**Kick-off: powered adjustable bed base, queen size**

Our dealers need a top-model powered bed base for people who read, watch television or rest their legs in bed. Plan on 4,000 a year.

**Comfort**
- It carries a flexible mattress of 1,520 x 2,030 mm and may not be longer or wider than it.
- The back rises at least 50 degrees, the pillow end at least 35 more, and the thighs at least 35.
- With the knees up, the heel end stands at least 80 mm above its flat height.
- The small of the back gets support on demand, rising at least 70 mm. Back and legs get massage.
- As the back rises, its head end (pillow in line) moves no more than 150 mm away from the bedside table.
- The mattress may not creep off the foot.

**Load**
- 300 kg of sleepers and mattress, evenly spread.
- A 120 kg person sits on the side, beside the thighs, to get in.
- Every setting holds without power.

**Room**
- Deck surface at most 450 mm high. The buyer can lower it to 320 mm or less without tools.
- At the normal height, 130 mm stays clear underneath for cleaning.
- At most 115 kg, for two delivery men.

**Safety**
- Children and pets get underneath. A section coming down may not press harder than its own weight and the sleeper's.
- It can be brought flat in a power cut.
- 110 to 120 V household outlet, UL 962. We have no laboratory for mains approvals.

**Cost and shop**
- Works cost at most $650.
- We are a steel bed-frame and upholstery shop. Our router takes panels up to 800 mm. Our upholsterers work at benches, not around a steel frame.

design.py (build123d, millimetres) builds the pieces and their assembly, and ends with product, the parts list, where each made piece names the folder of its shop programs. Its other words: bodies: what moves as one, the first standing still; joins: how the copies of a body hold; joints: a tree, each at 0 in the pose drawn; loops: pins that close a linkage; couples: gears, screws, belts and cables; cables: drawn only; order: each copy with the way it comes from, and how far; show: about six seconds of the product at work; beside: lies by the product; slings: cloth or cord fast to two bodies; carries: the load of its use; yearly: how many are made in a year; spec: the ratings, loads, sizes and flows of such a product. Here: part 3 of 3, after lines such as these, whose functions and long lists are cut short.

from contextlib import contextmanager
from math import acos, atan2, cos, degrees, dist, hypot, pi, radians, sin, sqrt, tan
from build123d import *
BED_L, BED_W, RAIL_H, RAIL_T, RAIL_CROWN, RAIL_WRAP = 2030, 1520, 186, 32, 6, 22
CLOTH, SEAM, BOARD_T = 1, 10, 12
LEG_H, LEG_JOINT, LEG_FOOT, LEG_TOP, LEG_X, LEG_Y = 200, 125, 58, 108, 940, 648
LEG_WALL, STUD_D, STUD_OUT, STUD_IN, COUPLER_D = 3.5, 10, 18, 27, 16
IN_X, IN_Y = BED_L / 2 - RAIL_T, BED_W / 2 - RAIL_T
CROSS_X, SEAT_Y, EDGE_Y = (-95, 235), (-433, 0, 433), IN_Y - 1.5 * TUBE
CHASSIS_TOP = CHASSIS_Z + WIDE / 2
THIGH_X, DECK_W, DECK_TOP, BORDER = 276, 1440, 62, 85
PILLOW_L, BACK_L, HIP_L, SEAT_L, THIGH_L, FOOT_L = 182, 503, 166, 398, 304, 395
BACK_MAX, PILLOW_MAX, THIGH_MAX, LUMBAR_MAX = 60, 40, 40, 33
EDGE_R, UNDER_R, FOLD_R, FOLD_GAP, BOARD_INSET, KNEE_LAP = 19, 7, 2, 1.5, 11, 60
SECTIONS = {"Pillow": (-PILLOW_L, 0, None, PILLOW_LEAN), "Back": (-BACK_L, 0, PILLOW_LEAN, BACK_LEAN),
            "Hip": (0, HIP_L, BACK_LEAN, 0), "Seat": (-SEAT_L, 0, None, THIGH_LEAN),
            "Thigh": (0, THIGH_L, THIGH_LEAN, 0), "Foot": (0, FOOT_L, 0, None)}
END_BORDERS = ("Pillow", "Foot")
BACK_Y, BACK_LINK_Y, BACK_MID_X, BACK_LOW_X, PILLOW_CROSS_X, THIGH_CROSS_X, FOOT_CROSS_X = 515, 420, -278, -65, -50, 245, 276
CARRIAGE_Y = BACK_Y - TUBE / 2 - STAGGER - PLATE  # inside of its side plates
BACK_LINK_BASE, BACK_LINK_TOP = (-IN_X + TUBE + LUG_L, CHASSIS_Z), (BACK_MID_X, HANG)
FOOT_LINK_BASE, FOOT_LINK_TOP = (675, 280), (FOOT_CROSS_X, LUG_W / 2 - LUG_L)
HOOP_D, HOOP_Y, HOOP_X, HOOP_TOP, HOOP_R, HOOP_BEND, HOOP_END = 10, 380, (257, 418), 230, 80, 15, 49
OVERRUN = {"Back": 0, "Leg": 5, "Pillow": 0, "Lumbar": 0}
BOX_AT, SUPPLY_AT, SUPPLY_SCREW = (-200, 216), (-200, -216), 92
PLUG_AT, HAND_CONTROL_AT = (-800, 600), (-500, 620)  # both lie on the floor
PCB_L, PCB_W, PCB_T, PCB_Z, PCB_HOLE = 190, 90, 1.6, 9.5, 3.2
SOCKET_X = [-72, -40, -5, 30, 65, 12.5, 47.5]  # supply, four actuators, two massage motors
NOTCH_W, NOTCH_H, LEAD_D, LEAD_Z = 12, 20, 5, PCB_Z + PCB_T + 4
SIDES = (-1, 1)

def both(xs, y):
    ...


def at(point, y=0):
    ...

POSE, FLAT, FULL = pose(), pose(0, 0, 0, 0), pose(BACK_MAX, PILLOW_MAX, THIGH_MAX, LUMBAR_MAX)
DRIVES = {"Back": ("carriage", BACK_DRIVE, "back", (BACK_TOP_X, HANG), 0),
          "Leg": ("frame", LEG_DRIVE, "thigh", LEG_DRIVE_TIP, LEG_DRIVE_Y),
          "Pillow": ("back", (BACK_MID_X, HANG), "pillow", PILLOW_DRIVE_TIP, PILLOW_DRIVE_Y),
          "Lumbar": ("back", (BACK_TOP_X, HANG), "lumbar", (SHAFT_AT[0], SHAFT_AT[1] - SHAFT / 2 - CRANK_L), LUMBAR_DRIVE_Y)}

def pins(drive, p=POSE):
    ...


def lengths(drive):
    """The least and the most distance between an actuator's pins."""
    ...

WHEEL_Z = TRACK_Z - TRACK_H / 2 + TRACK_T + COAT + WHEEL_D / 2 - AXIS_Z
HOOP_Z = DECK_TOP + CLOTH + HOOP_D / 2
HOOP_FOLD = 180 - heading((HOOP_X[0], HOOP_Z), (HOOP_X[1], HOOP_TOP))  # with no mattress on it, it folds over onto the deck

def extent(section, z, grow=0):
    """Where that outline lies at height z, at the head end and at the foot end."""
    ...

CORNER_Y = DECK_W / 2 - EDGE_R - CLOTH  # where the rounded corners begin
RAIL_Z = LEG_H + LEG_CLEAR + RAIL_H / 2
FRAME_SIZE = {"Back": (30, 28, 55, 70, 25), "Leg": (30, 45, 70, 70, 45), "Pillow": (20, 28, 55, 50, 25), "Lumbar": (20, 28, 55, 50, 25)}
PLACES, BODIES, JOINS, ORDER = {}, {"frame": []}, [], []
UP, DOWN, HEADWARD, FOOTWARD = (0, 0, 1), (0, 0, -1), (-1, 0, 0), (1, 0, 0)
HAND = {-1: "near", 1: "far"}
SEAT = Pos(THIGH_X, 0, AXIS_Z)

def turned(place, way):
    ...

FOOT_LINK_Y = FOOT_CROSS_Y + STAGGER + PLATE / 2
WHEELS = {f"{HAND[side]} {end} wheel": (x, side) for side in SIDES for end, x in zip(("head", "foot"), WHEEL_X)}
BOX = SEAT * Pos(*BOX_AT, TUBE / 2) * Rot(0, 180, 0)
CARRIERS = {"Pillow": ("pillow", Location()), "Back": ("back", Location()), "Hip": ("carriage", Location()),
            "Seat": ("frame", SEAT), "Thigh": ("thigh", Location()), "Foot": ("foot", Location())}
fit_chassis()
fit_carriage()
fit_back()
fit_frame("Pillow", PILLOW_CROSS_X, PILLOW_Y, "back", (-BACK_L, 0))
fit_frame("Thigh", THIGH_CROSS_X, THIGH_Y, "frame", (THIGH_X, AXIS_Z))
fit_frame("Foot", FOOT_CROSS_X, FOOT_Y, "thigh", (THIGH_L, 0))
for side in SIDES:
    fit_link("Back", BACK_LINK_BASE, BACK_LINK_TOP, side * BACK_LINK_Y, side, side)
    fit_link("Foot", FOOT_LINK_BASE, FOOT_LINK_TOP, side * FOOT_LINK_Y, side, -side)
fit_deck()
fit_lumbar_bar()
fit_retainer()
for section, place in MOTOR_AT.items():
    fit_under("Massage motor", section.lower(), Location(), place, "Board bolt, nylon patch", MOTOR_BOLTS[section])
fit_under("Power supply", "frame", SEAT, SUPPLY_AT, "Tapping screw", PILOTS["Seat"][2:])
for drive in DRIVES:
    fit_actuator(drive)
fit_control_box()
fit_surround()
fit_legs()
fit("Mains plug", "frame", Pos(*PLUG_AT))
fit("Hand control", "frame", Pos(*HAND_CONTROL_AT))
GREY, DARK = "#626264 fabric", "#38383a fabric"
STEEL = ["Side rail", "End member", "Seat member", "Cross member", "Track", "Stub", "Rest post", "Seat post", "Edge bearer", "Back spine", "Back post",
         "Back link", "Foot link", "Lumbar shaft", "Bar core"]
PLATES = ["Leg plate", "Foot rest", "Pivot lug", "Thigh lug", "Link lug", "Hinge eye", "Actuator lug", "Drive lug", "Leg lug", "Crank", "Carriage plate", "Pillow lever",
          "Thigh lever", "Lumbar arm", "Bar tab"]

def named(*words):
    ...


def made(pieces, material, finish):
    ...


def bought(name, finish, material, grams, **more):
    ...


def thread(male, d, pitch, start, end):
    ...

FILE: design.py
def actuator_unit(drive, newtons, grams, pull=None):
    short, long = lengths(drive)[0] - OVERRUN[drive], lengths(drive)[1]
    name = f"linear actuator 24 V {newtons} N, {short:.0f} between pins, stroke {long - short:.0f}, self-locking, with limit switches"
    name += ", push only (safety spline), slotted rod end" * bool(OVERRUN[drive]) + f", pulls {pull} N" * bool(pull)
    return {f"{drive} actuator": bought(name, "black plastic", "PA6", grams), f"{drive} rod": bought(name, "aluminium", "aluminium 6061-T6", grams // 5)}


def world(body, point=(0, 0), y=0):
    return list((POSE[body] * at(point, y)).position)


def hinge(name, on, moves, place, **more):
    return {"name": name, "type": "hinge", "on": on, "moves": moves, "at": place, "axis": [0, 1, 0], **more}

def drive_joints(drive):
    name, (short, long), now = drive.lower(), lengths(drive), dist(*pins(drive))
    return [hinge(f"{name} actuator", DRIVES[drive][0], f"{name} actuator", world(f"{name} actuator")),
            {"name": f"{name} drive", "type": "slide", "on": f"{name} actuator", "moves": f"{name} rod", "at": world(f"{name} actuator"),
             "axis": turned(POSE[f"{name} rod"], FOOTWARD), "range": [short - now, long - now], "holds_by": [f"{drive} actuator-1", f"{drive} rod-1"]}]


LINKS = [(f"{HAND[side]} {frame} link", frame, base, top, side * y) for side in SIDES
         for frame, base, top, y in (("back", BACK_LINK_BASE, BACK_LINK_TOP, BACK_LINK_Y), ("foot", FOOT_LINK_BASE, FOOT_LINK_TOP, FOOT_LINK_Y))]
RUN = {drive: [length - dist(*pins(drive)) for length in lengths(drive)] for drive in DRIVES}


def line(d, finish, *points):
    """A cable or thread through (body, point on it) pairs; a third item is the way that it runs there."""
    spots = [(POSE[body] * Pos(point)).position for body, point, *_ in points]
    chords = [b - a for a, b in zip(spots[:1] + spots, spots[1:] + spots[-1:])]
    ways = [Vector(turned(POSE[body], *way) if way else chord).normalized() for (body, _, *way), chord in zip(points, chords)]
    return {"d": d, "finish": finish, "through": [[body, list(p), list(way)] for (body, *_), p, way in zip(points, spots, ways)]}


NEARWARD, FARWARD = (0, -1, 0), (0, 1, 0)
CORD_D, TIE_Z = 6, CHASSIS_TOP - 16  # the mains cord; the leads' height under the seat member


def lead(socket, *points):
    """A two-core lead from a socket of the control board. It runs straight through its grommet, and bends on four diameters or more.
    The ties that hold it to the frames are left out"""
    plug = [("frame", (BOX * Pos(SOCKET_X[socket], -PCB_W / 2 - out, LEAD_Z)).position, NEARWARD) for out in (-10, 30)]
    return line(LEAD_D, "black rubber", *plug, *points)


def motor_end(drive):
    rod_d, start, long, high, _ = FRAME_SIZE[drive]
    return [(f"{drive.lower()} actuator", (start + long / 2, rod_d + 1.5 * high + out, 0), NEARWARD) for out in (10, 0)]

def to_carriage(y):
    """Under the seat member, and in a hanging loop to the carriage; the loop is cut for the carriage's farthest place."""
    return [("frame", (CROSS_X[0], y, TIE_Z), (-1, 0, -0.5)), ("carriage", (60, y, -70), (-1, 0, 0.5))]


SUPPLY = SEAT * Pos(*SUPPLY_AT, -5)
WIRING = [
    lead(0, ("frame", (140, 0, 300)), *[("frame", (SUPPLY * Pos(60, y, 0)).position, NEARWARD) for y in (44, 34)]),
    lead(1, ("frame", (130, 80, 270), (0.3, 0, -1)), ("frame", (CROSS_X[1], 65, 185), FOOTWARD), *motor_end("Leg")),
    lead(2, *to_carriage(110), ("carriage", (-55, 205, -95), (-1, 0, -0.4)), *motor_end("Back")),
    lead(3, *to_carriage(130), ("back", (-100, 330, -90)), ("back", (-270, 392, -100), HEADWARD), *motor_end("Pillow")),
    lead(4, *to_carriage(30), ("back", (-100, -120, -90)), ("back", (-300, -190, -60)), *motor_end("Lumbar")),
    lead(5, *to_carriage(90), ("back", (-110, 190, -80), (-1, 0.3, 0.3)), *[("back", (-170, y, -25), NEARWARD) for y in (144, 134)]),
    lead(6, ("frame", (120, 60, 335), FOOTWARD), ("frame", (THIGH_X, 70, 290)), ("thigh", (THIGH_CROSS_X, 70, -25)), ("foot", (60, 70, -25)),
         ("foot", (FOOT_CROSS_X, 70, -25), FOOTWARD), *[("foot", (340, y, -25), NEARWARD) for y in (30, 24)]),
    line(CORD_D, "black rubber", *[("frame", (SUPPLY * Pos(-60, y, 0)).position, FARWARD) for y in (34, 44)], ("frame", (0, 0, 160)),
         ("frame", (-100, 350, CORD_D / 2), (-1, 1, 0)), ("frame", (-500, 520, CORD_D / 2), (-1, 0.3, 0)),
         *[("frame", (PLUG_AT[0] + x, PLUG_AT[1], 8), HEADWARD) for x in (70, 15)]),
]

def stitching():
    """The pale double stitching along the deck's edges, over its mitres, and down the corners of the surround."""
    rows, radius = [], EDGE_R + CLOTH + 0.3
    for angle, offset in ((0, -5.5), (32, 5.5)):
        out, z = radius * cos(radians(angle)), DECK_TOP - EDGE_R - CLOTH + radius * sin(radians(angle))
        for section, (start, end, *leans) in SECTIONS.items():
            body, shift = CARRIERS[section][0], CARRIERS[section][1].position
            ends = [x + inward * (EDGE_R if lean is None else 1) for x, inward, lean in zip(extent(section, z), (1, -1), leans)]
            rows += [[(body, shift + (x, side * (CORNER_Y + out), z)) for x in ends] for side in SIDES]
            if section in END_BORDERS:
                x, outward = (ends[0], -1) if leans[0] is None else (ends[1], 1)
                rows.append([(body, shift + (x + outward * (out + CLOTH), side * CORNER_Y, z)) for side in SIDES])
                arc = [(-(BORDER - radius) * sqrt(2) + 6, DECK_TOP + 1.3), (-30, DECK_TOP + 1.3), (0, DECK_TOP + 1), (14.5, 56.5), (20, 42), (20, 24)]
                rows += [[(body, shift + (x + outward * (r + offset) / sqrt(2), side * (CORNER_Y + (r - offset) / sqrt(2)), h)) for r, h in arc] for side in SIDES]
        knee = [("thigh", (THIGH_L - KNEE_LAP, z)), ("thigh", (THIGH_L, z + 1)), ("foot", (0, z + 1)), ("foot", (KNEE_LAP, z))]
        rows += [[(body, (x, side * (CORNER_Y + out + CLOTH), h)) for body, (x, h) in knee] for side in SIDES]
        crown = [(RAIL_T - RAIL_CROWN - 4, -RAIL_H / 2 + 3), (RAIL_T - RAIL_CROWN + 1.5, -RAIL_H / 2 + 15), (RAIL_T - 2, -35), (RAIL_T + 0.2, 0)]
        for x, y in both(SIDES, 1):
            rows.append([("frame", (x * (IN_X + u - 8 * (offset < 0)), y * (IN_Y + u - 8 * (offset > 0)), RAIL_Z + h)) for u, h in crown + [(u, -h) for u, h in crown[2::-1]]])
    return [line(1.5, "white thread", *row) for row in rows]


product = {
    "name": "Powered adjustable bed base",
    "yearly": 4000,
    "pieces": {
        **made(STEEL + named("tube"), "structural steel S355", "black paint"),
        **made(PLATES, "structural steel S355", "black paint"),
        **made(["Corner bracket"], "steel DC01", "black paint"),
        **made(["Pivot bolt", "Wheel bolt"], "bolt steel 23MnB4", "zinc steel"),
        **made(["Retainer"], "mild steel S235", "chrome"),
        **made(named("board"), "plywood", "plywood"),
        **made(named("pad"), "foam", "#404042 foam"),
        **made(named("cover", "gusset"), "fabric", DARK),
        **made(named("border") + ["Side cover", "End cover", "Bar sleeve", "Bar end", "Wear strip"], "fabric", GREY),
        **made(named("lining"), "felt", "#1c1c1d fabric"),  # non-woven cloth
        **made(["Wheel"], "acetal (POM)", "black plastic"),
        **made(["Bush"], "PA6-GF30", "black plastic"),
        **made(["Upper leg", "Lower leg"], "ABS", "#303032 plastic"),
        **made(["Bezel near", "Bezel far"], "ABS", "#464648 plastic"),
        **made(["Retainer mount"], "PA6", "#464648 plastic"),
        **made(["Control base", "Control cover"], "ABS V0", "black plastic"),
        **made(["Control board"], "FR4", "green"),  # its firmware, with the stop on overcurrent, is left out
        **actuator_unit("Back", 6000, 1500, pull=4000), **actuator_unit("Leg", 6000, 1400), **actuator_unit("Pillow", 2000, 650), **actuator_unit("Lumbar", 3000, 750),
        "Massage motor": bought("vibration motor 24 V 6 W, enclosed, with suppression", "black plastic", "ABS", 280),
        "Power supply": bought("power supply 100-240 V to 24 V 200 W, class II, enclosed, fused, with battery backup for lowering (2 x 9 V, under a lid)", "black plastic", "PC", 700),
        "Cord grommet": bought("strain-relief grommet for a 5 mm lead", "black rubber", "PVC", 1),
        "Mains plug": bought("moulded mains plug NEMA 1-15P", "black plastic", "PVC", 25),
        "Hand control": bought("radio hand control 2.4 GHz, with its cells", "black plastic", "ABS", 90),
        "Weld nut": bought("weld nut DIN 929 M10", "black paint", "mild steel S235", 10, threads=[thread(False, STUD_D, 1.5, -1.15, 8)]),
        "T-nut": bought("pronged T-nut M6 x 9", "zinc steel", "mild steel S235", 4, threads=[thread(False, 6, 1, -9, 1.5)]),
        "Leg stud": bought("moulding-in stud M10 x 45, knurled", "zinc steel", "mild steel S235", 26, threads=[thread(True, STUD_D, 1.5, 0, -STUD_OUT)]),
        "Leg coupler": bought("male-female standoff M10 x 75, knurled", "zinc steel", "mild steel S235", 115,
                              threads=[thread(True, STUD_D, 1.5, 0, STUD_OUT), thread(False, STUD_D, 1.5, LEG_JOINT - LEG_H, LEG_JOINT - LEG_H + STUD_OUT + 4)]),
        "Clevis pin": bought("grooved clevis pin 10 x 36", "zinc steel", "steel C45", 26),
        "Post cap": bought("rubber tube ferrule 25", "black rubber", "rubber", 4),
        "Rest cap": bought("rubber end cap for flat bar 30 x 4", "black rubber", "rubber", 2),
        "Tube plug": bought("ribbed tube plug 30 x 30", "black plastic", "LDPE", 5),
        "Wide plug": bought("ribbed tube plug 60 x 30", "black plastic", "LDPE", 10),
        "Clip": {"bought": "DIN6799 8"},
        "Lock nut": {"bought": "ISO7040 M8"},
        "Board bolt, nylon patch": bought("flanged button head screw ISO 7380-2 M6 x 16", "blackened steel", "bolt steel 23MnB4", 5, threads=[thread(True, 6, 1, 0, -16)]),
        "Tab screw, nylon patch": {"bought": "ISO7380 M6x10"},
        "Tapping screw": {"bought": "TAPPING 4.2x16"},
        "Bracket screw": {"bought": "TAPPING 4.2x13"},
        "Bezel screw": {"bought": "TAPPING 4.2x45"},
        "Board screw": {"bought": "TAPPING 2.9x9.5"},
    },
    "bodies": BODIES,
    "joins": JOINS,
    "joints": [
        {"name": "carriage", "type": "slide", "on": "frame", "moves": "carriage", "at": world("carriage"), "axis": [1, 0, 0]},
        *[hinge(wheel, "carriage", wheel, world("carriage", (x, WHEEL_Z), side * CARRIAGE_Y)) for wheel, (x, side) in WHEELS.items()],
        hinge("back", "carriage", "back", world("back")),
        hinge("pillow", "back", "pillow", world("pillow")),
        hinge("lumbar", "back", "lumbar", world("lumbar")),
        hinge("thigh", "frame", "thigh", world("thigh")),
        hinge("knee", "thigh", "foot", world("foot")),
        hinge("retainer", "foot", "retainer", world("foot", (HOOP_X[0], HOOP_Z)), range=[-HOOP_FOLD, 0], holds_by="hand"),
        *[hinge(body, "frame", body, world("frame", base, y)) for body, frame, base, top, y in LINKS],
        *[joint for drive in DRIVES for joint in drive_joints(drive)],
    ],
    "loops": [
        *[{"between": [body, frame], "at": world(frame, top, y), "axis": [0, 1, 0]} for body, frame, base, top, y in LINKS],
        *[{"between": [f"{drive.lower()} rod", front], "at": world(front, b, y), "axis": [0, 1, 0]} for drive, (rear, a, front, b, y) in DRIVES.items()],
    ],
    "slings": [["Pillow gusset-1", "back", "pillow"], ["Hip gusset-1", "carriage", "back"], ["Thigh gusset-1", "frame", "thigh"],
               *[[copy, "thigh", "foot"] for copy in ("Knee cover-1", "Knee border-1", "Knee border-2")]],
    "couples": [{"follows": wheel, "drive": "carriage", "between": [f"Wheel-{k + 1}", f"Track-{k // 2 + 1}"], "friction": True} for k, wheel in enumerate(WHEELS)],
    "cables": WIRING + stitching(),  # the stitching is thread sewn through the cloth
    "beside": ["Hand control-1"],
    "order": ORDER,
    "show": [
        {"move": {"lumbar drive": RUN["Lumbar"][1], "pillow drive": RUN["Pillow"][0]}, "seconds": 1},
        {"move": {"back drive": RUN["Back"][0], "leg drive": RUN["Leg"][0]}, "seconds": 2},
        {"move": {"back drive": 0, "leg drive": 0}, "seconds": 2},
        {"move": {"lumbar drive": 0, "pillow drive": 0}, "seconds": 1},
    ],
    "carries": [{"on": ["Back cover-1"], "newtons": 1000}, {"on": ["Seat cover-1"], "newtons": 1200}, {"on": ["Thigh cover-1"], "newtons": 600}, {"on": ["Foot cover-1"], "newtons": 600}],
    "spec": {"size": [BED_L, BED_W, None], "volts": 110, "watts": 200,
             "work": [{"drive": "back drive", "by": "motor", "out": "back", "travel": BACK_MAX, "newtons": 400000, "rated": 6000},
                      {"drive": "leg drive", "by": "motor", "out": "thigh", "travel": THIGH_MAX, "newtons": 300000, "rated": 6000},
                      {"drive": "pillow drive", "by": "motor", "out": "pillow", "travel": PILLOW_MAX, "newtons": 30000, "rated": 2000},
                      {"drive": "lumbar drive", "by": "motor", "out": "lumbar", "travel": LUMBAR_MAX, "newtons": 80000, "rated": 3000}]},
}
